We build industrial robots, and one main axis needs its own AC servo motor with a helical pinion, a holding brake and a resolver.
It goes into new arms and is also sold as a spare.

1. Volume: 2,000 a year.
2. Output: 4.5 N·m lasting at up to 4,500 rpm (2.1 kW), and 13.5 N·m peak for acceleration. The axis inverter gives three phases at 230 V, 7 A lasting and 21 A peak.
3. Gear: the robot's wheel needs a pinion of ten teeth, module 1.25, 20° pressure angle, 20° left-hand helix and profile shift 0.6. The teeth lie 63.5 to 83.5 mm ahead of the mounting face.
4. Mounting: a flat gear-case face with a 104 mm opening and four M8 threads on a 136 mm circle, at the corners of a square. The fitter must be able to shift the motor at least 0.8 mm each way to set the backlash. No gear oil may get out or into the motor.
5. Space: 210 mm behind the mounting face, leads not counted, and 145 mm square. One fitter lifts it: 10 kg at most.
6. Brake: holds 7 N·m without current. It releases on 24 V ±10 %, also with its coil at 130 °C, and draws no more than 1.2 A. Braked, the shaft may turn 2° at most.
7. Signals: the robot reads a one-speed resolver (7 V, 5 kHz) through a nine-pin D-sub, and 140 °C PTC thermistors through the nine-way power plug. The resolver must come off without opening the motor.
8. Surroundings: up to 45 °C, no fan. Gear oil splashes the front; the robot's own dry cover encloses the rear.
9. Bearings: 12,000 hours at lasting torque and a mean of 1,500 rpm.
10. Maker: a motor works that machines, grinds, winds and assembles, with outside suppliers for castings, forgings, mouldings, stampings, sheet work, gears, heat treatment, coatings and standard parts.

The designer's answer:

## What a 13 mm pinion does to the motor

The pitch diameter is 10 × 1.25 / cos 20° = 13.3 mm. Peak torque therefore makes 13.5 / 0.00665 = 2,030 N at the teeth; I design for 2,100 N. The helix sends 36 % of it along the shaft, about 740 N. Lasting torque gives 677 N, or 726 N with the separating force, plus 246 N of thrust.

The middle of the teeth is 73.5 mm ahead of the mounting face, so the front bearing belongs far forward, in a nose that passes through the gear-case opening. That nose has room for more than a bearing.

## Filling the nose

| Question | Taken | Alternative | Why it loses |
|---|---|---|---|
| Place of the brake | In and just behind the nose | Behind the rotor | From coil floor to plate it takes 36 mm, and 24 of them lie in a nose that has to reach the bearing anyway. At the rear it would need a magnet body of its own and use length out of the 210 mm |
| Kind of brake | Springs close it, a coil opens it | Permanent magnet, cancelled by a coil | Coil current runs from 0.58 A (21.6 V, hot) to 1.02 A (26.4 V, cold). Too much current pulls a magnet brake shut again; here more only pulls harder |
| Pinion | Separate, with a shank inside the shaft | Cut on the shaft | A 50 mm hob needs 15 mm to clear a 22 mm shaft, and would cut through the seal's land |
| | | Bored, on a thin journal | The root is 11.7 mm across. With 2.5 mm of wall the journal is 6.7 mm and bends at about 700 MPa |
| Stator housing | Gravity die casting | Pressure die casting | It tends to leave pores in a flange 11 mm thick, and the O-ring groove would cut into them |

From front to back: pinion, seal, front bearing, brake, rotor and stator, rear bearing, resolver.

## Holding the pinion

The teeth run on as 15 mm stubs for 9 mm into the mouth of the shaft, so there is no shoulder where bending peaks. Taking the support at mid-stub, 2,100 N × 14.5 mm = 30.5 N·m, or 195 MPa on the root circle; the separating force and the thrust add up to about a sixth. Notch and fatigue are not in this sum, and must be worked out before release. A filleted 11.5 mm waist follows, then a 12 mm shank. The waist keeps the press fit away from the bearing journal.

A 4 mm spring pin through shaft and shank backs up the fit: 11.24 kN × 6 mm = 67 N·m, five times peak torque. Its hole is made through both after pressing, so shaft and pinion are replaced as a pair.

## Bearings and shaft

A 6005 sits at 36 mm ahead of the face and a 6202 at 142.5 mm behind it, 178.5 mm apart. The 6005 carries 726 × 216 / 178.5 = 879 N and all the thrust, up to 306 N with the 60 N of the rear bearing's wave washer: an equivalent load of 1.03 kN. Rated at 11.2 kN, it lasts (11.2 / 1.03)³ = 1,290 million turns, or about 14,300 hours at 1,500 rpm. A KM5 nut clamps its inner ring and the cover nips its outer ring through a shim. The 6202 floats on a wave washer, so heat can lengthen the shaft.

The highest bending stress in the shaft is in the thread relief, 22.7 mm outside and 12 mm inside: 2,100 × 31.7 mm gives 63 MPa.

## The nose as the brake's magnet

A mild-steel nose can hold the coil and be the magnet itself. It weighs far more than an aluminium one, which the 10 kg limit allows.

- **Holding.** Twelve springs at 9.4 N/mm, compressed 4.4 mm, press with about 500 N. Two linings at a mean radius of 27 mm hold 2 × 500 × 0.3 × 0.027 = 8.1 N·m at a low friction of 0.3.
- **Releasing.** The coil has 770 turns and 26 Ω. At 130 °C and 21.6 V it gives about 440 ampere-turns. I estimate 790 N across the 0.2 mm gap and 550 N across a worn one of 0.3 mm, both still to be tested.
- **Gap.** Three spacers, ground to suit the armature and the disc, set it. The disc slides on a square hub, so end play of the rotor does not enter.

The price is play: 0.9° at the square and, above half the torque, 0.5° where the armature slides on the spacers. These are nominal: ISO 2768-m allows 0.7 mm between notch and spacer, or 1.15°, and with the square that passes 2°. Notches, spacers and square need closer limits.

## Torque from 60 mm of iron

Twelve slots face eight poles. The rotor is 50 mm across and the stack 60 mm long, so lasting torque needs a shear of 4.5 / (2 × 118 cm³) = 19 kPa at the gap. A 40 mm stack would need 29 kPa, and so half as much current again in the same slots.

I expect 0.73 N·m per ampere: 6.2 A lasting and 18.5 A at peak. In 0.9 mm wire 6.2 A is 9.7 A/mm², which is high, so the heat run decides the rating. Heat leaves through the shrunk-on housing and the flange. At top speed and lasting torque the winding needs about 220 V of the 230, so peak torque will only be there at lower speeds. How far up it reaches is still to be calculated, and the buyer must be asked whether that is enough.

The magnet ring sits on silicone beads, so that the hot core does not crack it. A 0.2 mm glass band holds it and leaves a running gap of 0.4 mm.

## Pieces and how they are made

| Piece | Material | Process |
|---|---|---|
| Stator housing | A356 | Gravity die-cast; both bores turned in one chucking |
| Rear housing, front cover | A380 | Die-cast with draft, turned, drilled |
| Nose | S235 | Turned from tube, drilled, nickel-plated |
| Shaft | 42CrMo4 | Turned, milled, seal land hardened, ground |
| Pinion | 16MnCr5 | Turned, hobbed, case-hardened, fits ground |
| Rotor and stator sheets, 240,000 of each a year | M400-50A | Progressive die, baked into packs |
| Slot liners | PET | Die-cut, folded hot |
| Slot wedges | PBT-GF30 V0 | Sawn from extruded profile |
| End insulators; brake bobbin | PBT-GF30 V0; PBT-GF30 | Injection-moulded |
| Connection board | FR4 | Four copper layers |
| Brake armature; plate | S235; S355 | Laser-cut, ground, phosphated |
| Brake disc; spacers | Stainless 304; 303 | Laser-cut; turned, ground in sets |
| Brake hub | C45 | Turned, milled, broached |
| Brake springs | Spring steel | Coiled, ends ground |
| Balance rings | 6061-T6 | Turned |
| Resolver clamp | S355 | Laser-cut, zinc-plated |
| Labels | PET | Die-cut |

Bought: bearings, seal, O-rings, magnet, resolver, thermistors, linings, winding wire, resins, plugs and fasteners.

## Oil, leads and the open rear

A fluororubber lip seal runs on the 22 mm shaft. O-rings close the cover and the nose's spigot, and a loose 115 × 2.5 ring seals the flange. Inside the shaft, 5.5 mm of the shank's press fit is all that keeps oil from the pin hole. Oil from there would reach the brake linings and could let a held arm sink, so 2.5 mm of epoxy resin closes each end of the hole; the pin is 26 mm long in a 32 mm collar to leave room for it. Oil at 1 bar would push on the resin with 1.3 N, which its 31 mm² of bond bears at 0.04 MPa. The brake leads pass the stator in a channel in the housing's lower pad. The power leads leave through a strain relief bushing; the resolver leads leave directly. The rear end is not sealed and relies on the robot's cover.

## Assembly and service

1. Bake the stator pack, insulate and wind it, solder the board, impregnate, and shrink the housing over it.
2. Press and pin the pinion, degrease both ends of the pin's hole and fill them with resin; build and balance the rotor.
3. Build the brake in the nose and try it on the bench, in the open.
4. Lower the nose over the rotor with the brake released; press on both bearings from their own ends.
5. Slide rotor and nose into the stator from the front, drawing the brake leads through. Fit the cover, then the rear housing.
6. Fit the resolver, turn it to zero with direct current in the winding, and clamp it.

Three clamp screws and two set screws free the resolver later.

## Check against the brief

| Need | Verdict |
|---|---|
| 1 Volume | Met: processes suit 2,000 a year |
| 2 Torque, speed, current | To be tested; peak torque not at top speed, buyer to be asked |
| 3 Gear | Met; teeth at 63.5 to 83.5 mm |
| 4 Shift; oil | Shift met: 1 mm each way, at the holes and the nose. Oil: pin hole sealed; tightness to be tested |
| 5 Space; mass | Met: 188 mm, 130 mm square; 7.5 to 8.5 kg estimated, to be weighed |
| 6 Brake | Holding met: 8.1 N·m, 7.9 worn. Current met: 1.02 A. Play not yet met: 1.4° nominal, over 2° at worst. Hot release to be tested |
| 7 Signals, resolver | Met: DE-9 plug; 140 °C thermistors on two ways of the power plug; five outside screws free the resolver |
| 8 Surroundings | Heat at 45 °C to be tested |
| 9 Bearings | Met: about 14,300 h |
| 10 Maker | Met: machining, grinding, winding and assembly in the works; castings, mouldings, stampings, sheet work and gears from outside |

A trade-off I accept: 1 mm of steel between spring holes and coil groove. Still open: only 0.1 mm of lining wear before the release margin gets thin. Worn further, a hot brake may stay shut while the motor turns it, and burn the linings that hold the arm. Each service must therefore try it cold, with the arm propped: it has to open on 14 V, a volt below the limit of 0.58 A × 26 Ω = 15 V to leave room for wear until the next service, or the brake is overhauled. A service sheet must order this test; it isn't in the model yet. The buyer must say whether his service intervals keep wear within 0.1 mm; if not, the coil needs more ampere-turns.

design.py (build123d, millimetres) builds the pieces and their assembly, and ends with product, the parts list, where each made piece names the folder of its shop programs. Its other words: bodies: what moves as one, the first standing still; joins: how the copies of a body hold; joints: a tree, each at 0 in the pose drawn; after: joints that move first; flexible: thin and springy; stops: copies that meet at the end of a range; springs: their two ends; cables: drawn only; order: each copy with the way it comes from, and how far; show: about six seconds of the product at work; beside: lies by the product; part_of: the larger machine; in_place: wound, tied or threaded where it sits; yearly: how many are made in a year; spec: the ratings, loads, sizes and flows of such a product; drives: what moves each axis; tolerances: datums, sizes and fits that matter, by piece. Part 1 of 3:

FILE: design.py
"""AC servo motor with helical pinion, holding brake and resolver, for a main axis of an industrial robot.

Every piece has the motor's axis as its Z, rearward positive; Y is up and X points to the far side.
A station is a place along that axis, measured from the front face of the flange.
"""

import math
from functools import cache

from build123d import *


# ---- Fits and stock
SLIP = 0.04  # clearance of spigots and sliding seats, off the shaft
TIGHT = 0.03  # interference of press fits, on the shaft
BEARING_FIT = 0.005  # k5 journals
STATOR_FIT, RING_FIT = 0.1, 0.08  # aluminium shrunk over steel; 0.05 of each is left at working heat
CAST_STOCK, POURED_STOCK = 0.6, 1.1  # on the machined faces of pressure and gravity die castings
PITCH = {3: 0.5, 4: 0.7, 5: 0.8}  # ISO 261 coarse threads
CLEARANCE = {3: 3.4, 4: 4.5, 5: 5.5}  # ISO 273 medium holes
DOWEL_D, DOWEL_L, DOWEL_SET = 3, 8, 4.5  # ISO 2338; how deep it sits in the stator housing
DOWEL_FREE = 3.2  # its hole in the piece that it clocks

# ---- Stator housing
FLANGE, FLANGE_CORNERS, FLANGE_T, FLANGE_DRAFT = 130, 152, 11, 1.5
MOUNT_CIRCLE, MOUNT_HOLE, MOUNT_CHAMFER = 136, 10, 0.5  # four M8 screws, with room to set the backlash
FACE_GROOVE_ID, FACE_GROOVE_OD, FACE_GROOVE_DEEP = 113, 121, 1.9  # for an O-ring 115 x 2.5
EDGE_BREAK, GROOVE_BREAK = 0.4, 0.2  # round the two turned faces, and on the lips of the groove
BODY_D, SEAM, BODY_DRAFT = 102, 105, 0.6
PAD_W, PAD_H, PAD_R, PAD_FILLET = 60, 104, 4.5, 0.8  # the flat pads above and below
CORE_DRAFT = 1
FRONT_RING, BOLT_BOSS_D, BOLT_BOSS_END = 8, 9.6, 16  # inner ring and bosses behind the flange
REGISTER_D, REGISTER_L = 97, 2.5  # centres the rear housing
CHANNEL_X, CHANNEL_W, CHANNEL_FLOOR = 15, 10, -49  # way of the brake leads in the lower pad, in line with their exit
LUG_X, LUG_Y, LUG_T = 25.5, 46.5, 3
REAR_DOWEL = (-17, 48.8)
SEAT_RELIEF = 2  # undercut at the stator's shoulder
STACK_NOTCH_W, STACK_NOTCH_FLOOR, STATOR_SCREW_L = 4.2, 44, 8  # a set screw in the lower pad keys the stack

# ---- Rear housing
REAR, REAR_DRAFT, REAR_WALL = 159, 0.7, 3
BLOCK_W, LEDGE, LEDGE_R = 42, 41, 3.5  # what is left of the pads beside the screw heads
ROOM_D, ROOM_FLAT, ROOM_DRAFT, FLATS_AT = 93, 38, 1.3, 106.5  # the room is round where the board enters it
HOLLOW_W, HOLLOW_TOP, HOLLOW_CORNER = 35, 49.3, 5.5  # room for the leads inside the pads; one corner is left for the dowel
HUB_D, HUB_FRONT, HUB_HOLE, HUB_CORE = 43, 135, 28, 26  # boss of the rear bearing; its hole as bored and as cast
RIB_ANGLES, RIB_W, RIB_H = (30, 90, 150, 210, 330), 3, 9
EARTH_AT, EARTH_BOSS_D, EARTH_FACE = (-31, 0), 9, 143
EXIT_AT, EXIT_HOLE, EXIT_FLATS, EXIT_R = (0, -40), 14, 12.6, 3  # cut-out of the strain relief bushing
BUSHING_HEAD, BUSHING_HEAD_T, BUSHING_TAIL, BUSHING_BORE = 17, 7.2, 10.8, 8
PILOT_OD, PILOT_LEAD_IN, POST_CIRCLE, POST_D, POST_ANGLES = 61, 0.4, 62, 8, (0, 120, 240)  # collar that centres the resolver, with the posts of its clamp

# ---- Nose and front cover
NOSE_D, NOSE_L = 102, 51.5
SCREW_CIRCLE = 89
COVER_ANGLES = (30, 150, 270)
BOLT_ANGLES, BOLT_L, BOLT_BORE, BOLT_SEAT = (45, 135, 225, 315), 55, 9, -46  # under the cover
NOSE_DOWEL = (SCREW_CIRCLE / 2, 0)
SPIGOT_D, SPIGOT_L = 79, 6.5
SPIGOT_RING = (76, 1.5)  # O-ring
SPIGOT_GROOVE_D, SPIGOT_GROOVE_AT, SPIGOT_GROOVE_W = 76.6, 2.5, 2
SHOULDER_BORE, SHOULDER_END, NOSE_BORE = 42, -22, 36  # behind the front bearing, and in the brake's inner pole
COVER_RING, COVER_GROOVE_OD, COVER_GROOVE_DEEP = (71, 2), 76.4, 1.5  # O-ring in the nose's face, squeezed by a quarter
COVER_D, RIM_T, COVER_FACE, COVER_BOSS_D, COVER_DRAFT = 98.6, 4.3, -61, 82.5, 6
RIM_SEAT_D, RIM_RELIEF = 96, 0.8  # the rim is relieved outside its seat, so that the cover can be prised off
POCKET_ID, POCKET_OD, POCKET_DEEP, POCKET_R, SPOKE_W = 42, 72, 4.5, 3.5, 8.5
NOTCH_AT, NOTCH_R, NOTCH_FLARE, NOTCH_WALL = 32.5, 12, 23, 6  # hollows of the boss round the screw heads
SEAL_D, SEAL_OD, SEAL_W, SEAL_STOP, SEAL_AT = 22, 35, 7, 29, -52.3  # ISO 6194 lip seal
COVER_SPIGOT_ID = 41.6
SPOKE_CORE, SPOKE_CORE_AT, SPOKE_SKIN = (12.1, 5.2), 24.8, 3.5  # the spokes are cored from behind
COVER_BACK = -NOSE_L
RIM_FACE = COVER_BACK - RIM_T

# ---- Pinion
MODULE, TEETH, SHIFT, HELIX, PRESSURE_ANGLE = 1.25, 10, 0.6, -20, 20  # left-handed
PINION_D, PINION_TIP, SHAFT_FRONT = 16.8, -83.5, -63.5  # the tips are shortened to a land of 0.7
PINION_CENTRE_HOLE = 4
# The teeth run on, cut down to stubs, into the mouth of the shaft, which bears the tooth force; a plain shank further in takes the torque.
# The waist between the two fits lets the hob run out, and keeps the fit from swelling the bearing's journal. At peak torque it bears 210 MPa, notch included.
STUB_D, STUB_L, STUB_BORE_L = 15, 9, 11.5
WAIST_D, WAIST_END = 11.5, -29
SHANK_D, SHANK_L = 12, 50
PIN_SEAL_T = 2.5  # resin over each end of the pin, sunk below the collar: it keeps gear oil from the brake
PIN_D, PIN_L, PIN_AT = 4, 26, -21.5  # ISO 8752 spring pin; its hole is drilled and reamed through shaft and shank together, after pressing
PITCH_D = MODULE * TEETH / math.cos(math.radians(HELIX))
ROOT_D = PITCH_D - 2 * MODULE * (1.25 - SHIFT)
FACE_W = SHAFT_FRONT - PINION_TIP

# ---- Bearings: bore, outside, width, shoulder of the inner ring
FRONT_BEARING, FRONT_BEARING_AT = (25, 47, 12, 32), -42  # 6005, both rings clamped
REAR_BEARING, REAR_BEARING_AT = (15, 35, 11, 21.4), 137  # 6202, floating
FRONT_BEARING_END = FRONT_BEARING_AT + FRONT_BEARING[2]
REAR_BEARING_END = REAR_BEARING_AT + REAR_BEARING[2]
OUTER_SHIM, SHIM_T = (46.8, 37), 0.5  # DIN 988, chosen so that the cover nips the outer ring by 0.02 to 0.05
SHIM_AT = FRONT_BEARING_AT - SHIM_T
NUT_THREAD, NUT_PITCH, NUT_OD, NUT_FACE_D, NUT_T, NUT_SLOT = 25, 1.5, 38, 32, 7, (5, 2)  # DIN 981 KM5, tightened to 40 N m
THREAD_START, RELIEF_D, RELIEF_W, RELIEF_END = -50.5, 22.7, 2.5, -41.8
WAVE_OD, WAVE_ID, WAVE_T, WAVE_H = 34.6, 29, 0.4, 1.7  # 3.8 high when free: 60 N as fitted

# ---- Stator: 12 slots, 8 poles, 32 turns a coil, 0.73 N m for an ampere, 220 V at top speed
SLOTS, SHEETS, SHEET_T, STACK_AT = 12, 120, 0.5, 31
STATOR_D, STATOR_BORE = 94, 51.2
TOOTH_W, SLOT_FLOOR, SLOT_R, SLOT_MOUTH, SHOE = 8, 40.5, 1, 2.8, 26.9
# A wedge covers the shoes, shuts the slot between the liner's legs and parts its two phases: 2.7 of creepage at least from wire to iron.
LINER_T, LINER_PROUD, LINER_EDGE = 0.3, 2.5, 27.2
WEDGE_FIN, WEDGE_TIP, WEDGE_PLAY = 1.4, 40, 0.05
INSULATOR_D, INSULATOR_T, INSULATOR_WALL, INSULATOR_H = 88, 2.5, 2, 11
FINGER_END, CHEEK_T, CHEEK_H, CROWN_W, CROWN_H = 26.4, 2, 7, 4.6, 4
COIL_INNER, COIL_OUTER, COIL_GAP, COIL_WIRE = 29.6, 38.8, 2.4, 0.9  # the gap between two coils is the way of the winding needle
COIL_END_AT = (37, 6)  # the two wire ends: along the tooth, and to each side
BOARD_OD, BOARD_ID, BOARD_T, BOARD_HOLE, TERMINAL_HOLE = 87, 54, 1.6, 1.3, 1.6
TERMINAL_ANGLES = (240, 270, 300)
PTC_ANGLES, PTC_AT, PTC_SIZE = (150, 180, 210), 33.5, (6, 3.6, 1.8)  # one bead on a coil of each phase
PTC_HOLE, PTC_CIRCLE, PTC_HOLE_ANGLE = 3, 81, 225  # their leads run round outside the coils, and out through the board
STACK = SHEETS * SHEET_T
STACK_MIDDLE, STACK_END = STACK_AT + STACK / 2, STACK_AT + STACK
BOARD_AT = STACK_END + INSULATOR_H
HALF_SLOT = math.pi / SLOTS

# ---- Rotor
MAGNET_OD, MAGNET_ID, MAGNET_L = 50, 43, 59
# The magnet sits on silicone beads 1.5 wide with as much room between them, cured at 60 C: at 120 C the core stretches it to 37 MPa, of the 80 that it bears.
GLUE_GAP = 0.15  # a side
BAND_T = 0.2  # glass fibre over the magnet; 0.4 of running gap is left
CORE_SEAT_D, CORE_KEY_W, CORE_KEY_DEEP = 28, 4, 2
CORE_BORE = CORE_SEAT_D + RING_FIT - TIGHT
RING_D, RING_T = 49, 4
COLLAR_D, NECK_D = 32, 21
KEY_W, KEY_H, KEY_L, KEY_AT, KEYWAY_SHAFT, KEYWAY_HUB = 8, 7, 14, 19.5, 4, 3.3  # DIN 6885

# ---- Spring-applied brake, with the steel nose as its magnet; drawn without current, shut
# Twelve springs press with 500 N on two linings at a radius of 27: 8 N m at a friction of 0.3, and 10.8 at the lining's usual 0.4.
# The coil, 26 ohm, gives 700 ampere-turns cold, and 440 at 130 C on 21.6 V. These still pull with 790 N across the gap, and with 550 N across a worn one of 0.3.
# The spacers alone set the gap. The disc floats on its hub, so the rotor's end play does not enter it.
POLE_FACE, AIR_GAP = SPIGOT_L, 0.2
INNER_POLE_OD, OUTER_POLE_ID, COIL_DEEP = 48, 62, 24
LEAD_ANGLE, LEAD_POCKET_W, LEAD_POCKET_END, LEAD_POCKET_R, LEAD_POCKET_DEEP = 285, 10, 37, 3.2, 8  # open to the pole face: the coil drops in with its leads on
BOBBIN_L, BOBBIN_WALL, BOBBIN_RIM, BOBBIN_PLAY, BOBBIN_OD, POTTING_SUNK = 22.5, 1.2, 0.9, 0.2, 61, 0.5
BOBBIN_FILLET, BOBBIN_ROUND = 0.6, 1.7  # where the cheeks meet the core: in the winding's room, and at the mouths of the bore
BOBBIN_TAG_W, BOBBIN_TAG_END, START_SLOT = 7, 36, 1  # the bobbin's tag holds the leads; the slot beside it brings the start of the wire out
LEAD_AT, LEAD_HOLE, SPLICE_AT = (34.2, 1.5), 1.4, 2.5
SPRING_CIRCLE, SPRING_HOLE, SPRING_DEEP, SPRING_ANGLES = 69, 5, 18, (20, 40, 80, 100)  # the angles count on from each spacer
SPRING_OD, SPRING_WIRE, SPRING_COILS, SPRING_FREE = 4.6, 0.9, 14, 22.6
SPACER_CIRCLE, SPACER_ANGLES, SPACER_OD, SPACER_BORE = 70, (105, 225, 345), 7, 4.3  # their screw heads stand between the ends of two stator coils
ARMATURE_D, ARMATURE_T, ARMATURE_RECESS, GUIDE_W = 78, 4.8, (45, 1.5), 7.3
DISC_D, DISC_T, DISC_PLAY, DISC_R, LINING_ID, LINING_T = 61, 2.5, 0.2, 4.5, 47, 1
PLATE_T, PLATE_ID, PLATE_NOTCH = 2.8, 46, 5
HUB_OD, HUB_SQUARE, HUB_SQUARE_L, HUB_START, HUB_LEAD_IN = 43, 35, 10, 11, 0.6
BOBBIN_AT = POLE_FACE - COIL_DEEP
ARMATURE_AT = POLE_FACE + AIR_GAP
DISC_AT = ARMATURE_AT + ARMATURE_T + LINING_T
PLATE_AT = DISC_AT + DISC_T + LINING_T
SPACER_L, SPRING_L = PLATE_AT - POLE_FACE, SPRING_DEEP + AIR_GAP
HUB_END = STACK_AT - RING_T

# ---- Frameless resolver, size 21
RESOLVER_D, RESOLVER_L, RESOLVER_AT = 51, 26, 158
RESOLVER_D_MAX, CLAMP_PLAY = 52, 0.4  # upper limit of the body as it is sold
RESOLVER_FLANGE_D, RESOLVER_FLANGE_T, RESOLVER_LEADS_AT = 55, 6, 12
RESOLVER_BORE, RESOLVER_ROTOR_D, RESOLVER_ROTOR_L, RESOLVER_HUB_D, RESOLVER_HUB_AT = 12.51, 30, 29, 22, 24
RESOLVER_SEAT_D, RESOLVER_ROOM_D, RESOLVER_ROOM_AT = 12.5, 36, 153
RESOLVER_SCREW_L, RESOLVER_SCREW_IN, RESOLVER_FLAT, RESOLVER_FLAT_L = 4, 2.5, 0.5, 5.5  # two M3 set screws in the rotor's hub, one on a flat
CLAMP_OD, CLAMP_ID, CLAMP_EAR, CLAMP_T, CLAMP_CLEAR = 63, RESOLVER_D_MAX + CLAMP_PLAY, 10, 3, 0.6  # it stands clear of its posts, so all of its screws' 2 kN grips the flange
CLAMP_NOTCH, CLAMP_NOTCH_ANGLE = (1.2, 10), 95  # passes the leads when the clamp is slid on
RESOLVER_SCREW_WAYS = ((0, 1), (1, 0))
RESOLVER_ROTOR_AT = RESOLVER_AT + 1  # the resolver's mounting size, within 0.25
RESOLVER_ROTOR_END = RESOLVER_ROTOR_AT + RESOLVER_ROTOR_L
RESOLVER_SCREW_AT = RESOLVER_ROTOR_END - RESOLVER_SCREW_IN
SHAFT_END = RESOLVER_ROTOR_END
CLAMP_AT = RESOLVER_AT + RESOLVER_FLANGE_T
POST_TOP = CLAMP_AT - CLAMP_CLEAR

# ---- Threaded holes: thread, its depth, depth of the tap drill
BOLT_TAP, COVER_TAP, LUG_TAP, EARTH_TAP, BRAKE_TAP = (5, 10.5, 12.5), (4, 9, 11), (4, 10.5, 12.5), (4, 9, 11), (4, 9, 11)

# ---- Plugs, labels and the loose O-ring
PLUG_W, PLUG_L, PLUG_PITCH, PLUG_LATCH_L, PLUG_PIN_L = 16, 20, 5.08, 10, 6
PLUG_SHOULDER, PLUG_RIB, PLUG_RIB_AT = (13, 7), (3.5, 1.2), 2
PLUG_WAYS = {"U": (1, -1), "V": (1, 1), "W": (-1, 1), "earth": (-1, -1), "brake +": (0, 1), "brake -": (-1, 0), "PTC 1": (1, 0), "PTC 2": (0, -1)}
DSUB_FLANGE, DSUB_HOLES, DSUB_PITCH, DSUB_ROWS, DSUB_BACK = (30.8, 12.5), 25, 2.77, 2.84, 9.5  # IEC 60807-3, shell E
LABEL_T = 0.2
RATING_LABEL, RATING_LABEL_AT = (38, 24, 2), 28
HEAT_LABEL, SHOCK_LABEL = (45, 78, 1), (25, 21, 0.5)
FLANGE_RING = (115, 2.5)


def lean(angle, length):
    """How far a face with that draft moves over the length."""
    return length * math.tan(math.radians(angle))


def polar(circle, angle):
    return circle / 2 * math.cos(math.radians(angle)), circle / 2 * math.sin(math.radians(angle))


def on_circle(circle, angles):
    return [polar(circle, a) for a in angles]


def contour(rows):
    """The (radius, station) corners of a closed turned outline, from rows of (diameter, station[, chamfer])."""
    points = [Vector(row[0] / 2, row[1]) for row in rows]
    corners = []
    for i, (row, point) in enumerate(zip(rows, points)):
        if len(row) == 3:
            corners += [point + (other - point).normalized() * row[2] for other in (points[i - 1], points[(i + 1) % len(rows)])]
        else:
            corners.append(point)
    return [(p.X, p.Y) for p in corners]


def half_section(rows):
    with BuildSketch() as section:
        Polygon(*contour(rows), align=None)
    return Plane.XZ * section.sketch.faces()[0]


def ring_rows(od, bore, length, edge=0.3, start=0):
    return [(bore, start, edge), (od, start, edge), (od, start + length, edge), (bore, start + length, edge)]


def rounded_polygon(corners):
    with BuildSketch() as polygon:
        Polygon(*[c[:2] for c in corners], align=None)
        for x, y, radius in corners:
            if radius:
                fillet(polygon.vertices().sort_by_distance((x, y, 0))[0], radius)
    return polygon.sketch


def drill_point(d):
    return d / 2 / math.tan(math.radians(59))


def drilled(d, depth):
    """Section of a blind hole that goes up from z = 0."""
    return half_section([(0, 0), (d, 0), (d, depth), (0, depth + drill_point(d))])


def tapped(thread, depth, drill_depth):
    core = thread - PITCH[thread]
    return half_section([(0, 0), (thread, 0), (thread, depth), (core, depth), (core, drill_depth), (0, drill_depth + drill_point(core))])


def holes(section, spots, station, way=1):
    """Holes of one section at the spots, from that station rearward (1) or forward (-1)."""
    hole = Solid.revolve(section, 360, Axis.Z)
    return [Pos(x, y, station) * Rot(0 if way > 0 else 180, 0, 0) * hole for x, y in spots]


def circles_at(part, station, *diameters):
    arcs = part.edges().filter_by(GeomType.CIRCLE)
    return [e for e in arcs if abs(e.arc_center.Z - station) < 1e-3 and any(abs(2 * e.radius - d) < 1e-3 for d in diameters)]


def outline_at(part, station):
    """The outer edge of the flat face at that station."""
    return part.faces().filter_by(Plane.XY).filter_by_position(Axis.Z, station - 1e-3, station + 1e-3).sort_by(SortBy.AREA)[-1].outer_wire()


MOUNT_SPOTS = on_circle(MOUNT_CIRCLE, BOLT_ANGLES)
BOLT_SPOTS = on_circle(SCREW_CIRCLE, BOLT_ANGLES)
COVER_SPOTS = on_circle(SCREW_CIRCLE, COVER_ANGLES)
POST_SPOTS = on_circle(POST_CIRCLE, POST_ANGLES)
LUG_SPOTS = [(sx * LUG_X, sy * LUG_Y) for sx, sy in ((1, 1), (-1, 1), (-1, -1), (1, -1))]
SPACER_SPOTS = on_circle(SPACER_CIRCLE, SPACER_ANGLES)
SPRING_SPOTS = on_circle(SPRING_CIRCLE, [spacer + angle for spacer in SPACER_ANGLES for angle in SPRING_ANGLES])

# ================================================================ Housings

# Turned bores of the stator housing; the relief lets the stack lie on its shoulder.
FRONT_BORE = [(SPIGOT_D + 1, 0), (SPIGOT_D, 1.4), (SPIGOT_D, FRONT_RING + 0.5)]
STATOR_SEAT = [(STATOR_D + 0.6, STACK_AT), (STATOR_D + 0.6, STACK_AT + 0.8), (STATOR_D, STACK_AT + SEAT_RELIEF), (STATOR_D, SEAM - REGISTER_L - 1.5),
               (STATOR_D + 0.8, SEAM - REGISTER_L - 0.5), (REGISTER_D, SEAM - REGISTER_L - 0.5), (REGISTER_D, SEAM - 0.4), (REGISTER_D + 0.8, SEAM)]


@cache
def stator_housing_casting():
    length = SEAM + POURED_STOCK - FLANGE_T
    root = lean(BODY_DRAFT, SEAM - FLANGE_T)
    with BuildPart() as casting:
        with BuildSketch(Plane.XY.offset(FLANGE_T)) as body:
            Circle(BODY_D / 2 + root)
            RectangleRounded(PAD_W + 2 * root, PAD_H + 2 * root, PAD_R + root)
            fillet([v for v in body.vertices() if abs(v.X) > 1 and abs(math.hypot(v.X, v.Y) - BODY_D / 2 - root) < 0.01 and abs(v.Y) > 1], PAD_FILLET)
        extrude(amount=length, taper=BODY_DRAFT)
        with BuildSketch(Plane.XY.offset(-POURED_STOCK)) as flange:
            Rectangle(FLANGE, FLANGE)
            Circle(FLANGE_CORNERS / 2, mode=Mode.INTERSECT)
            fillet(flange.vertices(), 3)
        extrude(amount=FLANGE_T + POURED_STOCK, taper=FLANGE_DRAFT)
        fillet(casting.faces().filter_by(Plane.XY).sort_by(Axis.Z)[1].inner_wires()[0].edges(), 1.5)
        # the core: stator room, lead channel and front bore, drawn out rearward
        mouth = Plane.XY.offset(SEAM + POURED_STOCK)
        with BuildSketch(mouth):
            Circle(STATOR_D / 2 - POURED_STOCK)
        extrude(amount=FRONT_RING - SEAM - POURED_STOCK, taper=CORE_DRAFT, mode=Mode.SUBTRACT)
        fillet(casting.edges().filter_by_position(Axis.Z, FRONT_RING - 0.01, FRONT_RING + 0.01), 1.5)
        with BuildSketch(mouth), Locations((CHANNEL_X, CHANNEL_FLOOR + 7)):
            RectangleRounded(CHANNEL_W, 14, 2.5)
        extrude(amount=FRONT_RING - SEAM - POURED_STOCK, taper=CORE_DRAFT, mode=Mode.SUBTRACT)
        with BuildSketch(Plane.XY.offset(FRONT_RING)):
            Circle(SPIGOT_D / 2 - POURED_STOCK)
        extrude(amount=-FRONT_RING - POURED_STOCK, taper=3, mode=Mode.SUBTRACT)
        with BuildSketch(Plane.XY.offset(FRONT_RING)), Locations(BOLT_SPOTS):
            Circle(BOLT_BOSS_D / 2)
        extrude(amount=BOLT_BOSS_END - FRONT_RING, taper=3)
        with BuildSketch(Plane.XY.offset(FLANGE_T)), Locations(MOUNT_SPOTS):
            Circle(MOUNT_HOLE / 2 - 1)
        extrude(amount=-FLANGE_T - POURED_STOCK, taper=3, mode=Mode.SUBTRACT)
    return casting.part


@cache
def make_stator_housing():
    with BuildPart() as housing:
        add(stator_housing_casting())
        split(bisect_by=Plane.XY, keep=Keep.TOP)
        split(bisect_by=Plane.XY.offset(SEAM), keep=Keep.BOTTOM)
        chamfer(outline_at(housing.part, 0).edges() + outline_at(housing.part, SEAM).edges(), EDGE_BREAK)
        revolve(half_section([(0, 0), *FRONT_BORE, (0, FRONT_BORE[-1][1])]), Axis.Z, mode=Mode.SUBTRACT)
        revolve(half_section([(0, STACK_AT), *STATOR_SEAT, (0, SEAM)]), Axis.Z, mode=Mode.SUBTRACT)
        with BuildSketch():
            Circle(FACE_GROOVE_OD / 2)
            Circle(FACE_GROOVE_ID / 2, mode=Mode.SUBTRACT)
        extrude(amount=FACE_GROOVE_DEEP, mode=Mode.SUBTRACT)
        chamfer(circles_at(housing.part, 0, FACE_GROOVE_ID, FACE_GROOVE_OD), GROOVE_BREAK)
        add(holes(drilled(MOUNT_HOLE, FLANGE_T), MOUNT_SPOTS, 0), mode=Mode.SUBTRACT)
        chamfer(circles_at(housing.part, 0, MOUNT_HOLE) + circles_at(housing.part, FLANGE_T, MOUNT_HOLE), MOUNT_CHAMFER)
        add(holes(tapped(*BOLT_TAP), BOLT_SPOTS, 0), mode=Mode.SUBTRACT)
        add(holes(tapped(*LUG_TAP), LUG_SPOTS, SEAM, -1), mode=Mode.SUBTRACT)
        add(holes(drilled(DOWEL_D, DOWEL_SET + 0.8), [NOSE_DOWEL], 0), mode=Mode.SUBTRACT)
        add(holes(drilled(DOWEL_D, DOWEL_SET + 0.8), [REAR_DOWEL], SEAM, -1), mode=Mode.SUBTRACT)
        with BuildSketch(Plane.ZX), Locations((STACK_MIDDLE, 0)):
            Circle(4 / 2)
        extrude(amount=-PAD_H, mode=Mode.SUBTRACT)
    return housing.part


WAVE_SEAT = REAR_BEARING_END + WAVE_H
REAR_SPIGOT = [(REGISTER_D - SLIP - 0.8, SEAM - REGISTER_L), (REGISTER_D - SLIP, SEAM - REGISTER_L + 0.4), (REGISTER_D - SLIP, SEAM)]
REAR_BEARING_SEAT = [(REAR_BEARING[1] + 1, HUB_FRONT), (REAR_BEARING[1], HUB_FRONT + 0.9), (REAR_BEARING[1], WAVE_SEAT), (HUB_HOLE, WAVE_SEAT), (HUB_HOLE, RESOLVER_ROOM_AT)]


@cache
def rear_housing_casting():
    start, floor = SEAM - CAST_STOCK, REAR - REAR_WALL
    mouth = SEAM - REGISTER_L - CAST_STOCK
    with BuildPart() as room:
        with BuildSketch(Plane.XY.offset(mouth)) as outline:
            Circle(ROOM_D / 2)
            Rectangle(ROOM_D + 2, 2 * ROOM_FLAT, mode=Mode.INTERSECT)
            side = HOLLOW_W / 2
            Polygon((-side, -HOLLOW_TOP), (side, -HOLLOW_TOP), (side, HOLLOW_TOP), (HOLLOW_CORNER - side, HOLLOW_TOP), (-side, HOLLOW_TOP - HOLLOW_CORNER), align=None)
            fillet(outline.vertices(), 3)
        extrude(amount=floor - mouth, taper=ROOM_DRAFT)
        fillet(room.faces().sort_by(Axis.Z)[-1].edges(), 0.9)
        with BuildSketch(Plane.XY.offset(mouth)):
            Circle(ROOM_D / 2)
        extrude(amount=FLATS_AT - mouth, taper=ROOM_DRAFT)
    with BuildPart() as casting:
        with BuildSketch(Plane.XY.offset(start)):
            Circle(BODY_D / 2)
        extrude(amount=REAR - start, taper=REAR_DRAFT)
        with BuildSketch(Plane.XY.offset(start)):
            RectangleRounded(PAD_W, PAD_H, PAD_R)
        extrude(amount=REAR - start, taper=REAR_DRAFT)
        # four notches for the screw heads leave the lugs, the ledges and the narrow pads
        drop, side = lean(REAR_DRAFT, REAR - SEAM - LUG_T), 30
        with BuildSketch(Plane.XY.offset(REAR)), GridLocations(BLOCK_W + side - drop, 2 * LEDGE + side - drop, 2, 2):
            RectangleRounded(side + drop, side + drop, LEDGE_R + drop)
        extrude(amount=SEAM + LUG_T - REAR, taper=REAR_DRAFT, mode=Mode.SUBTRACT)
        with BuildSketch(Plane.XY.offset(start)):
            Circle(REGISTER_D / 2 + CAST_STOCK)
        extrude(amount=mouth - start, taper=3)
        add(room.part, mode=Mode.SUBTRACT)
        # inside: bearing boss, earth boss and ribs
        hub_root, earth_root = HUB_D + 2 * lean(1.5, floor - HUB_FRONT), EARTH_BOSS_D + 2 * lean(3, floor - EARTH_FACE)
        with BuildSketch(Plane.XY.offset(floor)):
            Circle(hub_root / 2)
        extrude(amount=HUB_FRONT - floor, taper=1.5)
        with BuildSketch(Plane.XY.offset(floor)), Locations(EARTH_AT):
            Circle(earth_root / 2)
        extrude(amount=EARTH_FACE - floor, taper=3)
        fillet(circles_at(casting.part, floor, hub_root, earth_root), 1.2)
        for angle in RIB_ANGLES:
            with BuildSketch(Plane.XY.offset(floor)), PolarLocations(HUB_D / 2 - 2, 1, angle):
                Rectangle(29.5 if angle == 90 else 27.5, RIB_W, align=(Align.MIN, Align.CENTER))
            extrude(amount=-RIB_H, taper=3)
        # outside: the resolver's collar, with the posts of its clamp
        with BuildSketch(Plane.XY.offset(REAR)) as collar:
            Circle(PILOT_OD / 2 + 0.2)
            with Locations(POST_SPOTS):
                Circle(POST_D / 2 + 0.2)
            fillet(collar.vertices().filter_by(lambda v: abs(math.hypot(v.X, v.Y) - PILOT_OD / 2 - 0.2) < 0.01), 1.5)
            Circle(RESOLVER_FLANGE_D / 2 - CAST_STOCK, mode=Mode.SUBTRACT)
        extrude(amount=POST_TOP + CAST_STOCK - REAR, taper=3)
        # cored: bearing seat, shaft hole and the room of the resolver's rotor
        seat, cored = REAR_BEARING[1] - 0.8, WAVE_SEAT - CAST_STOCK
        revolve(half_section([(0, HUB_FRONT), (seat, HUB_FRONT), (seat - 2 * lean(2.6, cored - HUB_FRONT), cored, 0.8), (HUB_CORE + 0.8, cored),
                              (HUB_CORE, RESOLVER_ROOM_AT), (RESOLVER_ROOM_D - 0.8, RESOLVER_ROOM_AT, 0.8), (RESOLVER_ROOM_D, REAR), (0, REAR)]), Axis.Z, mode=Mode.SUBTRACT)
    return casting.part


def exit_outline():
    with BuildSketch() as outline:
        Circle(EXIT_HOLE / 2)
        Rectangle(2 * EXIT_HOLE, EXIT_FLATS, mode=Mode.INTERSECT)
        fillet(outline.vertices().filter_by(lambda v: abs(v.Y) > 1), EXIT_R)
    return outline.sketch


@cache
def make_rear_housing():
    with BuildPart() as housing:
        add(rear_housing_casting())
        split(bisect_by=Plane.XY.offset(SEAM - REGISTER_L), keep=Keep.TOP)
        split(bisect_by=Plane.XY.offset(POST_TOP), keep=Keep.BOTTOM)
        revolve(half_section([*REAR_SPIGOT, (FLANGE, SEAM), (FLANGE, SEAM - REGISTER_L)]), Axis.Z, mode=Mode.SUBTRACT)
        revolve(half_section([(0, HUB_FRONT), *REAR_BEARING_SEAT, (0, RESOLVER_ROOM_AT)]), Axis.Z, mode=Mode.SUBTRACT)
        with BuildSketch(Plane.XY.offset(RESOLVER_AT)):
            Circle(RESOLVER_FLANGE_D / 2)
        extrude(amount=POST_TOP - RESOLVER_AT, mode=Mode.SUBTRACT)
        chamfer(circles_at(housing.part, POST_TOP, RESOLVER_FLANGE_D), PILOT_LEAD_IN)
        with BuildSketch(Plane.XY.offset(SEAM)), Locations(LUG_SPOTS):
            Circle(CLEARANCE[4] / 2)
        extrude(amount=LUG_T, mode=Mode.SUBTRACT)
        with BuildSketch(Plane.XY.offset(REAR - REAR_WALL)):
            with Locations(POST_SPOTS):
                Circle(3 / 2)
            with Locations(EXIT_AT):
                add(exit_outline())
        extrude(amount=CLAMP_AT - REAR + REAR_WALL, mode=Mode.SUBTRACT)
        add(holes(tapped(*EARTH_TAP), [EARTH_AT], EARTH_FACE), mode=Mode.SUBTRACT)
        add(holes(drilled(DOWEL_FREE, DOWEL_SET), [REAR_DOWEL], SEAM), mode=Mode.SUBTRACT)
    return housing.part


NOSE_OUTSIDE = [(NOSE_D, -NOSE_L, 0.6), (NOSE_D, 0, 0.3), (SPIGOT_D - SLIP, 0), (SPIGOT_D - SLIP, SPIGOT_L, 0.5)]
NOSE_INSIDE = [(NOSE_BORE, SPIGOT_L, 0.3), (NOSE_BORE, SHOULDER_END), (SHOULDER_BORE, SHOULDER_END), (SHOULDER_BORE, FRONT_BEARING_END),
               (FRONT_BEARING[1], FRONT_BEARING_END), (FRONT_BEARING[1], -NOSE_L, 0.6)]


def lead_pocket():
    """Along X, from the middle of the coil's groove outward."""
    start, side = (INNER_POLE_OD + OUTER_POLE_ID) / 4, LEAD_POCKET_W / 2
    return rounded_polygon([(start, -side, 0), (LEAD_POCKET_END, -side, LEAD_POCKET_R), (LEAD_POCKET_END, side, LEAD_POCKET_R), (start, side, 0)])


@cache
def make_nose():
    with BuildPart() as nose:
        revolve(half_section(NOSE_OUTSIDE + NOSE_INSIDE), Axis.Z)
        with BuildSketch(Plane.XY.offset(SPIGOT_GROOVE_AT)):
            Circle(SPIGOT_D / 2 + 1)
            Circle(SPIGOT_GROOVE_D / 2, mode=Mode.SUBTRACT)
        extrude(amount=SPIGOT_GROOVE_W, mode=Mode.SUBTRACT)
        with BuildSketch(Plane.XY.offset(-NOSE_L)):
            Circle(COVER_GROOVE_OD / 2)
            Circle(COVER_RING[0] / 2, mode=Mode.SUBTRACT)
        extrude(amount=COVER_GROOVE_DEEP, mode=Mode.SUBTRACT)
        counterbored = [(0, -NOSE_L), (BOLT_BORE, -NOSE_L), (BOLT_BORE, BOLT_SEAT), (CLEARANCE[5], BOLT_SEAT), (CLEARANCE[5], 0), (0, 0)]
        add(holes(half_section(counterbored), BOLT_SPOTS, 0), mode=Mode.SUBTRACT)
        # the brake's magnet: groove for the coil, pocket for its leads, holes for springs and screws
        pole_face = Plane.XY.offset(POLE_FACE)
        with BuildSketch(pole_face):
            Circle(OUTER_POLE_ID / 2)
            Circle(INNER_POLE_OD / 2, mode=Mode.SUBTRACT)
        extrude(amount=-COIL_DEEP, mode=Mode.SUBTRACT)
        with BuildSketch(pole_face):
            add(lead_pocket(), rotation=LEAD_ANGLE)
        extrude(amount=-LEAD_POCKET_DEEP, mode=Mode.SUBTRACT)
        with BuildSketch(pole_face), Locations(SPRING_SPOTS):
            Circle(SPRING_HOLE / 2)
        extrude(amount=-SPRING_DEEP, mode=Mode.SUBTRACT)
        add(holes(tapped(*BRAKE_TAP), SPACER_SPOTS, POLE_FACE, -1), mode=Mode.SUBTRACT)
        add(holes(tapped(*COVER_TAP), COVER_SPOTS, -NOSE_L), mode=Mode.SUBTRACT)
        add(holes(drilled(DOWEL_FREE, DOWEL_SET), [NOSE_DOWEL], 0, -1), mode=Mode.SUBTRACT)
    return nose.part


COVER_RECESS = SEAL_AT + 1.7
COVER_SPIGOT = [(FRONT_BEARING[1] - SLIP - 0.6, SHIM_AT), (FRONT_BEARING[1] - SLIP, SHIM_AT - 0.3), (FRONT_BEARING[1] - SLIP, COVER_BACK)]
SEAL_SEAT = [(SEAL_OD + 1.4, COVER_FACE), (SEAL_OD, COVER_FACE + 1.4), (SEAL_OD, SEAL_AT)]


@cache
def front_cover_casting():
    parting, height, reach = COVER_BACK + CAST_STOCK, RIM_FACE - COVER_FACE, COVER_D / 4
    flanks = [(lean(NOTCH_FLARE, reach), -reach, 0), (reach, 0, 0), (lean(NOTCH_FLARE, reach), reach, 0)]
    notch, wall = rounded_polygon([(0, 0, NOTCH_R), *flanks]), rounded_polygon([(0, 0, 0), *flanks])
    with BuildPart() as casting:
        with BuildSketch(Plane.XY.offset(parting)):
            Circle(COVER_D / 2 + 0.1)
        extrude(amount=RIM_FACE - parting, taper=3)
        fillet(casting.faces().sort_by(Axis.Z)[0].edges(), 0.6)
        with BuildSketch(Plane.XY.offset(RIM_FACE)) as boss:
            Circle(COVER_BOSS_D / 2 + lean(COVER_DRAFT, height))
            with PolarLocations(NOTCH_AT, 3, COVER_ANGLES[0]):
                add(notch, mode=Mode.SUBTRACT)
            fillet(boss.vertices().filter_by(lambda v: math.hypot(v.X, v.Y) > COVER_BOSS_D / 2), 3)
        extrude(amount=-height, taper=COVER_DRAFT)
        fillet(casting.faces().sort_by(Axis.Z)[0].edges(), 0.6)
        fillet(casting.faces().filter_by(Plane.XY).sort_by(Axis.Z)[1].inner_wires()[0].edges(), 1)
        with BuildSketch(Plane.XY.offset(COVER_FACE)) as pockets:
            with PolarLocations(0, 1, COVER_ANGLES[0]):
                Circle(POCKET_OD / 2)
                Circle(POCKET_ID / 2, mode=Mode.SUBTRACT)
            with PolarLocations(POCKET_OD / 2, 3, COVER_ANGLES[0]):
                Rectangle(POCKET_OD, SPOKE_W, mode=Mode.SUBTRACT)
            with PolarLocations(NOTCH_AT - NOTCH_WALL, 3, COVER_ANGLES[0]):
                add(wall, mode=Mode.SUBTRACT)
            fillet(pockets.vertices(), POCKET_R)
        extrude(amount=POCKET_DEEP, taper=COVER_DRAFT, mode=Mode.SUBTRACT)
        fillet(casting.edges().filter_by_position(Axis.Z, COVER_FACE + POCKET_DEEP - 0.01, COVER_FACE + POCKET_DEEP + 0.01)
               .filter_by(lambda e: math.hypot((e @ 0.5).X, (e @ 0.5).Y) < POCKET_OD / 2), 1.5)
        with BuildSketch(Plane.XY.offset(parting)):
            Circle(FRONT_BEARING[1] / 2 + CAST_STOCK + 0.3)
        end, cored = SHIM_AT + CAST_STOCK, SEAL_AT - CAST_STOCK
        extrude(amount=end - parting, taper=3)
        with BuildSketch(Plane.XY.offset(end)), PolarLocations(SPOKE_CORE_AT, 3, COVER_ANGLES[0]):
            SlotOverall(*SPOKE_CORE)
        extrude(amount=COVER_FACE + SPOKE_SKIN - end, taper=3, mode=Mode.SUBTRACT)
        revolve(half_section([(0, COVER_FACE), (SEAL_OD - 0.8, COVER_FACE), (SEAL_OD - 1.8, cored, 0.8), (SEAL_STOP + 0.2, cored), (SEAL_STOP, COVER_RECESS),
                              (COVER_SPIGOT_ID - 0.9, COVER_RECESS, 0.5), (COVER_SPIGOT_ID, end), (0, end)]), Axis.Z, mode=Mode.SUBTRACT)
    return casting.part


@cache
def make_front_cover():
    with BuildPart() as cover:
        add(front_cover_casting())
        split(bisect_by=Plane.XY.offset(SHIM_AT), keep=Keep.BOTTOM)
        joint_face = [(RIM_SEAT_D, COVER_BACK), (RIM_SEAT_D, COVER_BACK - RIM_RELIEF), (NOSE_D, COVER_BACK - RIM_RELIEF)]
        revolve(half_section([*COVER_SPIGOT, *joint_face, (NOSE_D, SHIM_AT)]), Axis.Z, mode=Mode.SUBTRACT)
        revolve(half_section([(0, COVER_FACE), *SEAL_SEAT, (0, SEAL_AT)]), Axis.Z, mode=Mode.SUBTRACT)
        with BuildSketch(Plane.XY.offset(RIM_FACE)), Locations(COVER_SPOTS):
            Circle(CLEARANCE[4] / 2)
        extrude(amount=RIM_T, mode=Mode.SUBTRACT)
    return cover.part


# ================================================================ Rotor

SHANK_END = SHAFT_FRONT + SHANK_L
SHANK_BORE_L = SHANK_L + 2
CORE_SEAT_END = STACK_END + RING_T + 1
FRONT_JOURNAL, REAR_JOURNAL, CORE_SEAT = FRONT_BEARING[0] + BEARING_FIT, REAR_BEARING[0] + BEARING_FIT, CORE_SEAT_D + RING_FIT
RELIEF_START = RELIEF_END - RELIEF_W
SHAFT_ROWS = [(SEAL_D - 2.4, SHAFT_FRONT), (SEAL_D, SHAFT_FRONT + 1.6), (SEAL_D, THREAD_START), (NUT_THREAD, THREAD_START + NUT_PITCH), (NUT_THREAD, RELIEF_START),
              (RELIEF_D, RELIEF_START), (RELIEF_D, RELIEF_END), (FRONT_JOURNAL, RELIEF_END), (FRONT_JOURNAL, FRONT_BEARING_END),
              (COLLAR_D, FRONT_BEARING_END, 0.5), (COLLAR_D, HUB_START, 0.3), (CORE_SEAT, HUB_START), (CORE_SEAT, CORE_SEAT_END, 0.8), (NECK_D, CORE_SEAT_END),
              (NECK_D, REAR_BEARING_AT, 0.3), (REAR_JOURNAL, REAR_BEARING_AT), (REAR_JOURNAL, REAR_BEARING_END + 2),
              (REAR_BEARING[0] - 0.4, REAR_BEARING_END + 3), (REAR_BEARING[0] - 0.4, RESOLVER_ROTOR_AT), (RESOLVER_SEAT_D, RESOLVER_ROTOR_AT), (RESOLVER_SEAT_D, SHAFT_END, 0.5)]
CENTRE_D, MOUTH_CHAMFER = 5, 0.3  # 60 degree centre in the rear end; lead-in of the pinion's bore


@cache
def make_shaft():
    with BuildPart() as shaft:
        revolve(half_section([(0, SHAFT_FRONT), *SHAFT_ROWS, (0, SHAFT_END)]), Axis.Z)
        add(holes(drilled(SHANK_D, SHANK_BORE_L), [(0, 0)], SHAFT_FRONT), mode=Mode.SUBTRACT)
        with BuildSketch(Plane.XY.offset(SHAFT_FRONT)):
            Circle(STUB_D / 2)
        extrude(amount=STUB_BORE_L, mode=Mode.SUBTRACT)
        chamfer(circles_at(shaft.part, SHAFT_FRONT, STUB_D), MOUTH_CHAMFER)
        revolve(half_section([(0, SHAFT_END), (CENTRE_D, SHAFT_END), (0, SHAFT_END - lean(60, CENTRE_D / 2))]), Axis.Z, mode=Mode.SUBTRACT)
        # both keyways, the resolver's flat and the pin hole open upward
        with BuildSketch(Plane.ZX.offset(CORE_SEAT_D / 2 - KEYWAY_SHAFT)), Locations((KEY_AT, 0)):
            SlotOverall(KEY_L, KEY_W)
        extrude(amount=KEY_H, mode=Mode.SUBTRACT)
        with BuildSketch(Plane.ZX.offset(CORE_SEAT_D / 2 - CORE_KEY_DEEP)), Locations(((STACK_AT + CORE_SEAT_END) / 2, 0)):
            SlotCenterToCenter(CORE_SEAT_END - STACK_AT, CORE_KEY_W)
        extrude(amount=KEY_H, mode=Mode.SUBTRACT)
        with BuildSketch(Plane.ZX.offset(RESOLVER_SEAT_D / 2 - RESOLVER_FLAT)), Locations((SHAFT_END, 0)):
            Rectangle(2 * RESOLVER_FLAT_L, RESOLVER_SEAT_D)
        extrude(amount=KEY_H, mode=Mode.SUBTRACT)
        with BuildSketch(Plane.ZX), Locations((PIN_AT, 0)):
            Circle(PIN_D / 2)
        extrude(amount=COLLAR_D, both=True, mode=Mode.SUBTRACT)
    return shaft.part


def pinion_outline():
    """Transverse section of the involute teeth, which reach a little past the blank; the first tooth points along X."""
    pressure = math.atan(lean(PRESSURE_ANGLE, 1) / math.cos(math.radians(HELIX)))
    base, tip, root = PITCH_D / 2 * math.cos(pressure), PINION_D / 2 + 0.1, ROOT_D / 2
    at_base = (math.pi / 2 + 2 * lean(PRESSURE_ANGLE, SHIFT)) / TEETH + math.tan(pressure) - pressure
    rolls = [math.sqrt((tip / base) ** 2 - 1) * k / 5 for k in range(1, 6)]
    flank = [(root + 0.2, at_base), (base, at_base)] + [(base * math.hypot(1, t), at_base - t + math.atan(t)) for t in rolls]
    with BuildSketch() as outline:
        with BuildLine():
            for tooth in range(TEETH):
                def point(radius, angle):
                    return polar(2 * radius, math.degrees(angle) + 360 * tooth / TEETH)
                gap = 2 * math.pi / TEETH
                Spline([point(r, -a) for r, a in flank])
                ThreePointArc(point(tip, -flank[-1][1]), point(tip, 0), point(tip, flank[-1][1]))
                Spline([point(r, a) for r, a in flank])
                ThreePointArc(point(*flank[0]), point(root, gap / 2), point(flank[0][0], gap - flank[0][1]))
        make_face()
    return outline.sketch.faces()[0]


STUB_END, WAIST_R = SHAFT_FRONT + STUB_L, (STUB_D - WAIST_D) / 2
TEETH_END = STUB_END + WAIST_R
HEAD_ROWS = [(PINION_D, PINION_TIP, 0.5), (PINION_D, SHAFT_FRONT), (STUB_D + TIGHT, SHAFT_FRONT), (STUB_D + TIGHT, STUB_END)]
SHANK_ROWS = [(SHANK_D + TIGHT, WAIST_END), (SHANK_D + TIGHT, SHANK_END - 1.5), (SHANK_D - 0.8, SHANK_END)]
WAIST_RISE = 1.5  # length of the slope up to the shank


@cache
def make_pinion():
    length = TEETH_END - PINION_TIP
    twist = math.degrees(lean(HELIX, length) / (PITCH_D / 2))
    with BuildPart() as blank:
        revolve(half_section([(0, PINION_TIP), *HEAD_ROWS, (WAIST_D, STUB_END), (WAIST_D, WAIST_END - WAIST_RISE), *SHANK_ROWS, (0, SHANK_END)]), Axis.Z)
        fillet(circles_at(blank.part, STUB_END, WAIST_D), WAIST_R)
    with BuildPart() as pinion:
        add(Solid.extrude_linear_with_rotation(Pos(0, 0, PINION_TIP) * pinion_outline(), (0, 0, PINION_TIP), (0, 0, length), twist))
        with BuildSketch(Plane.XY.offset(TEETH_END)):
            Circle(PINION_D / 2 + 1)
        extrude(amount=SHANK_L)
        add(blank.part, mode=Mode.INTERSECT)
        revolve(half_section([(0, PINION_TIP), (PINION_CENTRE_HOLE, PINION_TIP), (0, PINION_TIP + lean(60, PINION_CENTRE_HOLE / 2))]), Axis.Z, mode=Mode.SUBTRACT)
        with BuildSketch(Plane.ZX), Locations((PIN_AT, 0)):
            Circle(PIN_D / 2)
        extrude(amount=SHANK_D, both=True, mode=Mode.SUBTRACT)
    return pinion.part


CORE_D = MAGNET_ID - 2 * GLUE_GAP
TAB_W, TAB_TIP = CORE_KEY_W - 0.1, CORE_SEAT_D / 2 - CORE_KEY_DEEP + 0.3


def make_rotor_lamination():
    with BuildPart() as sheet:
        with BuildSketch():
            Circle(CORE_D / 2)
            Circle(CORE_BORE / 2, mode=Mode.SUBTRACT)
            with Locations((0, TAB_TIP + CORE_KEY_DEEP)):
                RectangleRounded(TAB_W, 2 * CORE_KEY_DEEP, 0.4)
        extrude(amount=SHEET_T)
    return sheet.part


BALANCE_RING_ROWS = ring_rows(RING_D, CORE_SEAT_D, RING_T, 0.5)


def make_balance_ring():
    with BuildPart() as ring:
        revolve(half_section(BALANCE_RING_ROWS), Axis.Z)
    return ring.part


def plain_ring(od, bore, length, edge=0.3):
    with BuildPart() as ring:
        revolve(half_section(ring_rows(od, bore, length, edge)), Axis.Z)
    return ring.part


def flat_ring(od, bore, length):
    with BuildPart() as ring:
        with BuildSketch():
            Circle(od / 2)
            Circle(bore / 2, mode=Mode.SUBTRACT)
        extrude(amount=length)
    return ring.part


def make_rotor_magnet():
    return plain_ring(MAGNET_OD, MAGNET_ID, MAGNET_L)


def make_rotor_band():
    return flat_ring(MAGNET_OD + 2 * BAND_T, MAGNET_OD, MAGNET_L)


# ================================================================ Stator


def beside_tooth(along, across):
    """A point given along and across a tooth, in the frame of the slot that follows it, which lies along X."""
    return along * math.cos(HALF_SLOT) + across * math.sin(HALF_SLOT), across * math.cos(HALF_SLOT) - along * math.sin(HALF_SLOT)


def both_sides(points):
    return points + [(x, -y, *rest) for x, y, *rest in reversed(points)]


def slot_corner(inset=0):
    """Where the slot's floor meets the tooth, inset from both."""
    across = TOOTH_W / 2 + inset
    return beside_tooth((SLOT_FLOOR - inset - across * math.sin(HALF_SLOT)) / math.cos(HALF_SLOT), across)


MOUTH_END = (SHOE - SLOT_MOUTH / 2 * math.sin(HALF_SLOT)) / math.cos(HALF_SLOT)
SLOT_CORNERS = both_sides([(STATOR_BORE / 2 - 1.5, -SLOT_MOUTH / 2, 0.3), (MOUTH_END, -SLOT_MOUTH / 2, 0.3), (*beside_tooth(SHOE, TOOTH_W / 2), 0.3), (*slot_corner(), SLOT_R)])
NOTCH_CORNERS = [(x * STACK_NOTCH_W / 2, -y, 0.5) for x, y in ((-1, STATOR_D / 2 + 0.8), (1, STATOR_D / 2 + 0.8), (1, STACK_NOTCH_FLOOR), (-1, STACK_NOTCH_FLOOR))]


def make_stator_lamination():
    with BuildPart() as sheet:
        with BuildSketch():
            Circle((STATOR_D + STATOR_FIT) / 2)
            Circle(STATOR_BORE / 2, mode=Mode.SUBTRACT)
            add(rounded_polygon(NOTCH_CORNERS), mode=Mode.SUBTRACT)
            slot = rounded_polygon(SLOT_CORNERS)
            with PolarLocations(0, SLOTS, 180 / SLOTS):
                add(slot, mode=Mode.SUBTRACT)
        extrude(amount=SHEET_T)
    return sheet.part


LINER_L = STACK + 2 * LINER_PROUD


def make_slot_liner():
    outside = both_sides([(*beside_tooth(LINER_EDGE, TOOTH_W / 2), 0), (*slot_corner(), SLOT_R)])
    inside = both_sides([(*beside_tooth(LINER_EDGE, TOOTH_W / 2 + LINER_T), 0), (*slot_corner(LINER_T), SLOT_R - LINER_T)])
    with BuildPart() as liner:
        extrude(rounded_polygon(outside + inside[::-1]), LINER_L, dir=(0, 0, 1))
    return liner.part

def wedge_corners():
    """A head between the shoes and the coils, and a fin between the two coils."""
    under, over, side, fin = SHOE + WEDGE_PLAY, COIL_INNER - WEDGE_PLAY, TOOTH_W / 2 + LINER_T + WEDGE_PLAY, WEDGE_FIN / 2
    root = ((over - fin * math.sin(HALF_SLOT)) / math.cos(HALF_SLOT), -fin)
    return [(under / math.cos(HALF_SLOT), 0), *both_sides([beside_tooth(under, side), beside_tooth(over, side), root, (WEDGE_TIP, -fin)])]


def make_slot_wedge():
    with BuildPart() as wedge:
        with BuildSketch():
            Polygon(*wedge_corners(), align=None)
        extrude(amount=LINER_L)
    return wedge.part


@cache
def make_end_insulator():
    window = rounded_polygon(both_sides([(*beside_tooth(FINGER_END - 2, TOOTH_W / 2), 0), (*slot_corner(), SLOT_R)]))
    with BuildPart() as tooth:
        with BuildSketch(Plane.XY.offset(INSULATOR_T)), Locations((COIL_INNER - CHEEK_T, 0)):
            Rectangle(CHEEK_T - 0.1, TOOTH_W - 0.2, align=(Align.MIN, Align.CENTER))
        extrude(amount=CHEEK_H - INSULATOR_T, taper=1)
        with BuildSketch(Plane.XY.offset(INSULATOR_T)), Locations((COIL_INNER - 1, 0)):
            Rectangle(INSULATOR_D / 2 - COIL_INNER, CROWN_W, align=(Align.MIN, Align.CENTER))
        extrude(amount=CROWN_H - INSULATOR_T, taper=10)
    with BuildPart() as insulator:
        revolve(half_section([(2 * FINGER_END, 0), (INSULATOR_D, 0), (INSULATOR_D - 0.4, INSULATOR_H), (INSULATOR_D - 2 * INSULATOR_WALL + 0.4, INSULATOR_H),
                              (INSULATOR_D - 2 * INSULATOR_WALL, INSULATOR_T), (2 * FINGER_END, INSULATOR_T)]), Axis.Z)
        with BuildSketch(), PolarLocations(0, SLOTS, 180 / SLOTS):
            add(window)
        extrude(amount=INSULATOR_T, mode=Mode.SUBTRACT)
        with PolarLocations(0, SLOTS):
            add(tooth.part)
    return insulator.part


def coil_build(along):
    """Thickness of the winding at that place along the tooth: it fills its half of the slot, less the needle's way."""
    return along * math.tan(HALF_SLOT) - COIL_GAP / 2 - TOOTH_W / 2 - LINER_T


def make_stator_coil():
    """The tooth lies along X and the middle of the stack at z = 0."""
    wide, long, corner = TOOTH_W + 2 * LINER_T, STACK + 2 * CROWN_H, CROWN_H - LINER_PROUD
    with BuildPart() as coil:
        build = coil_build(COIL_OUTER)
        with BuildSketch(Plane.YZ.offset(COIL_OUTER)):
            RectangleRounded(wide + 2 * build, long + 2 * build, corner + build)
        extrude(amount=COIL_INNER - COIL_OUTER, taper=math.degrees(HALF_SLOT))
        with BuildSketch(Plane.YZ.offset(COIL_OUTER)):
            RectangleRounded(wide, long, corner)
        extrude(amount=COIL_INNER - COIL_OUTER, mode=Mode.SUBTRACT)
        with BuildSketch(Plane.XY.offset(long / 2)), Locations([(COIL_END_AT[0], side * COIL_END_AT[1]) for side in (1, -1)]):
            Circle(COIL_WIRE / 2)
        extrude(amount=INSULATOR_H - CROWN_H + BOARD_T + 1)
    return coil.part


def coil_end(coil, side):
    """Where the start (-1) or the end (1) of that coil passes the board."""
    return polar(2 * math.hypot(*COIL_END_AT), 360 * coil / SLOTS + side * math.degrees(math.atan2(COIL_END_AT[1], COIL_END_AT[0])))


TERMINAL_SPOTS = on_circle(2 * COIL_END_AT[0], TERMINAL_ANGLES)


def make_connection_board():
    with BuildPart() as board:
        with BuildSketch():
            Circle(BOARD_OD / 2)
            Circle(BOARD_ID / 2, mode=Mode.SUBTRACT)
            with Locations([coil_end(coil, side) for coil in range(SLOTS) for side in (1, -1)]):
                Circle(BOARD_HOLE / 2, mode=Mode.SUBTRACT)
            with Locations(TERMINAL_SPOTS):
                Circle(TERMINAL_HOLE / 2, mode=Mode.SUBTRACT)
            with Locations(polar(PTC_CIRCLE, PTC_HOLE_ANGLE)):
                Circle(PTC_HOLE / 2, mode=Mode.SUBTRACT)
        extrude(amount=BOARD_T)
    return board.part


def make_thermistor():
    with BuildPart() as bead:
        Box(*PTC_SIZE, align=(Align.CENTER, Align.CENTER, Align.MIN))
        fillet(bead.edges().filter_by(Axis.Z), 1)
    return bead.part


# ================================================================ Brake

# Bobbin, coil and potting have the floor of the groove at z = 0, and their leads toward +X.
BOBBIN_ID = INNER_POLE_OD + BOBBIN_PLAY
BOBBIN_CORE_D = BOBBIN_ID + 2 * BOBBIN_WALL
BOBBIN_MOUTH = BOBBIN_ID + 2 * lean(0.7, BOBBIN_L)
BOBBIN_ROWS = [(BOBBIN_MOUTH, 0), (BOBBIN_OD, 0), (BOBBIN_OD, BOBBIN_RIM), (BOBBIN_CORE_D, BOBBIN_WALL), (BOBBIN_CORE_D, BOBBIN_L - BOBBIN_WALL),
               (BOBBIN_OD, BOBBIN_L - BOBBIN_RIM), (BOBBIN_OD, BOBBIN_L), (BOBBIN_ID, BOBBIN_L)]
LEAD_SPOTS = [(LEAD_AT[0], side * LEAD_AT[1]) for side in (1, -1)]
SPLICE_Z = BOBBIN_L - SPLICE_AT


@cache
def make_brake_bobbin():
    with BuildPart() as bobbin:
        revolve(half_section(BOBBIN_ROWS), Axis.Z)
        fillet(circles_at(bobbin.part, BOBBIN_WALL, BOBBIN_CORE_D) + circles_at(bobbin.part, BOBBIN_L - BOBBIN_WALL, BOBBIN_CORE_D), BOBBIN_FILLET)
        fillet(circles_at(bobbin.part, 0, BOBBIN_MOUTH) + circles_at(bobbin.part, BOBBIN_L, BOBBIN_ID), BOBBIN_ROUND)
        root = BOBBIN_CORE_D / 2 + BOBBIN_FILLET
        with BuildSketch(Plane.XY.offset(BOBBIN_L)):
            add(rounded_polygon([(root, -BOBBIN_TAG_W / 2, 0), (BOBBIN_TAG_END, -BOBBIN_TAG_W / 2, 1.5), (BOBBIN_TAG_END, BOBBIN_TAG_W / 2, 1.5), (root, BOBBIN_TAG_W / 2, 0)]))
            with Locations(LEAD_SPOTS):
                Circle(LEAD_HOLE / 2, mode=Mode.SUBTRACT)
        extrude(amount=-BOBBIN_RIM)
        with BuildSketch(Plane.XY.offset(BOBBIN_L)):
            with Locations((0, BOBBIN_TAG_W / 2)):
                Rectangle(BOBBIN_OD, START_SLOT, align=Align.MIN)
            Circle(root, mode=Mode.SUBTRACT)
        extrude(amount=-BOBBIN_WALL, mode=Mode.SUBTRACT)
    return bobbin.part


def brake_splices():
    with BuildPart() as splices:
        with BuildSketch(Plane.YZ.offset(BOBBIN_OD / 2 - 1)), Locations([(y, SPLICE_Z) for x, y in LEAD_SPOTS]):
            Rectangle(LEAD_HOLE + 0.4, LEAD_HOLE + 0.4)
        extrude(amount=BOBBIN_TAG_END - BOBBIN_OD / 2 + 0.5)
    return splices.part


def make_brake_coil():
    with BuildPart() as coil:
        with BuildSketch(Plane.XY.offset(BOBBIN_WALL)):
            Circle(BOBBIN_OD / 2)
            Circle(BOBBIN_CORE_D / 2, mode=Mode.SUBTRACT)
        extrude(amount=BOBBIN_L - 2 * BOBBIN_WALL)
        fillet(coil.edges().filter_by(GeomType.CIRCLE).group_by(SortBy.RADIUS)[0], BOBBIN_FILLET)
        add(brake_splices())
    return coil.part
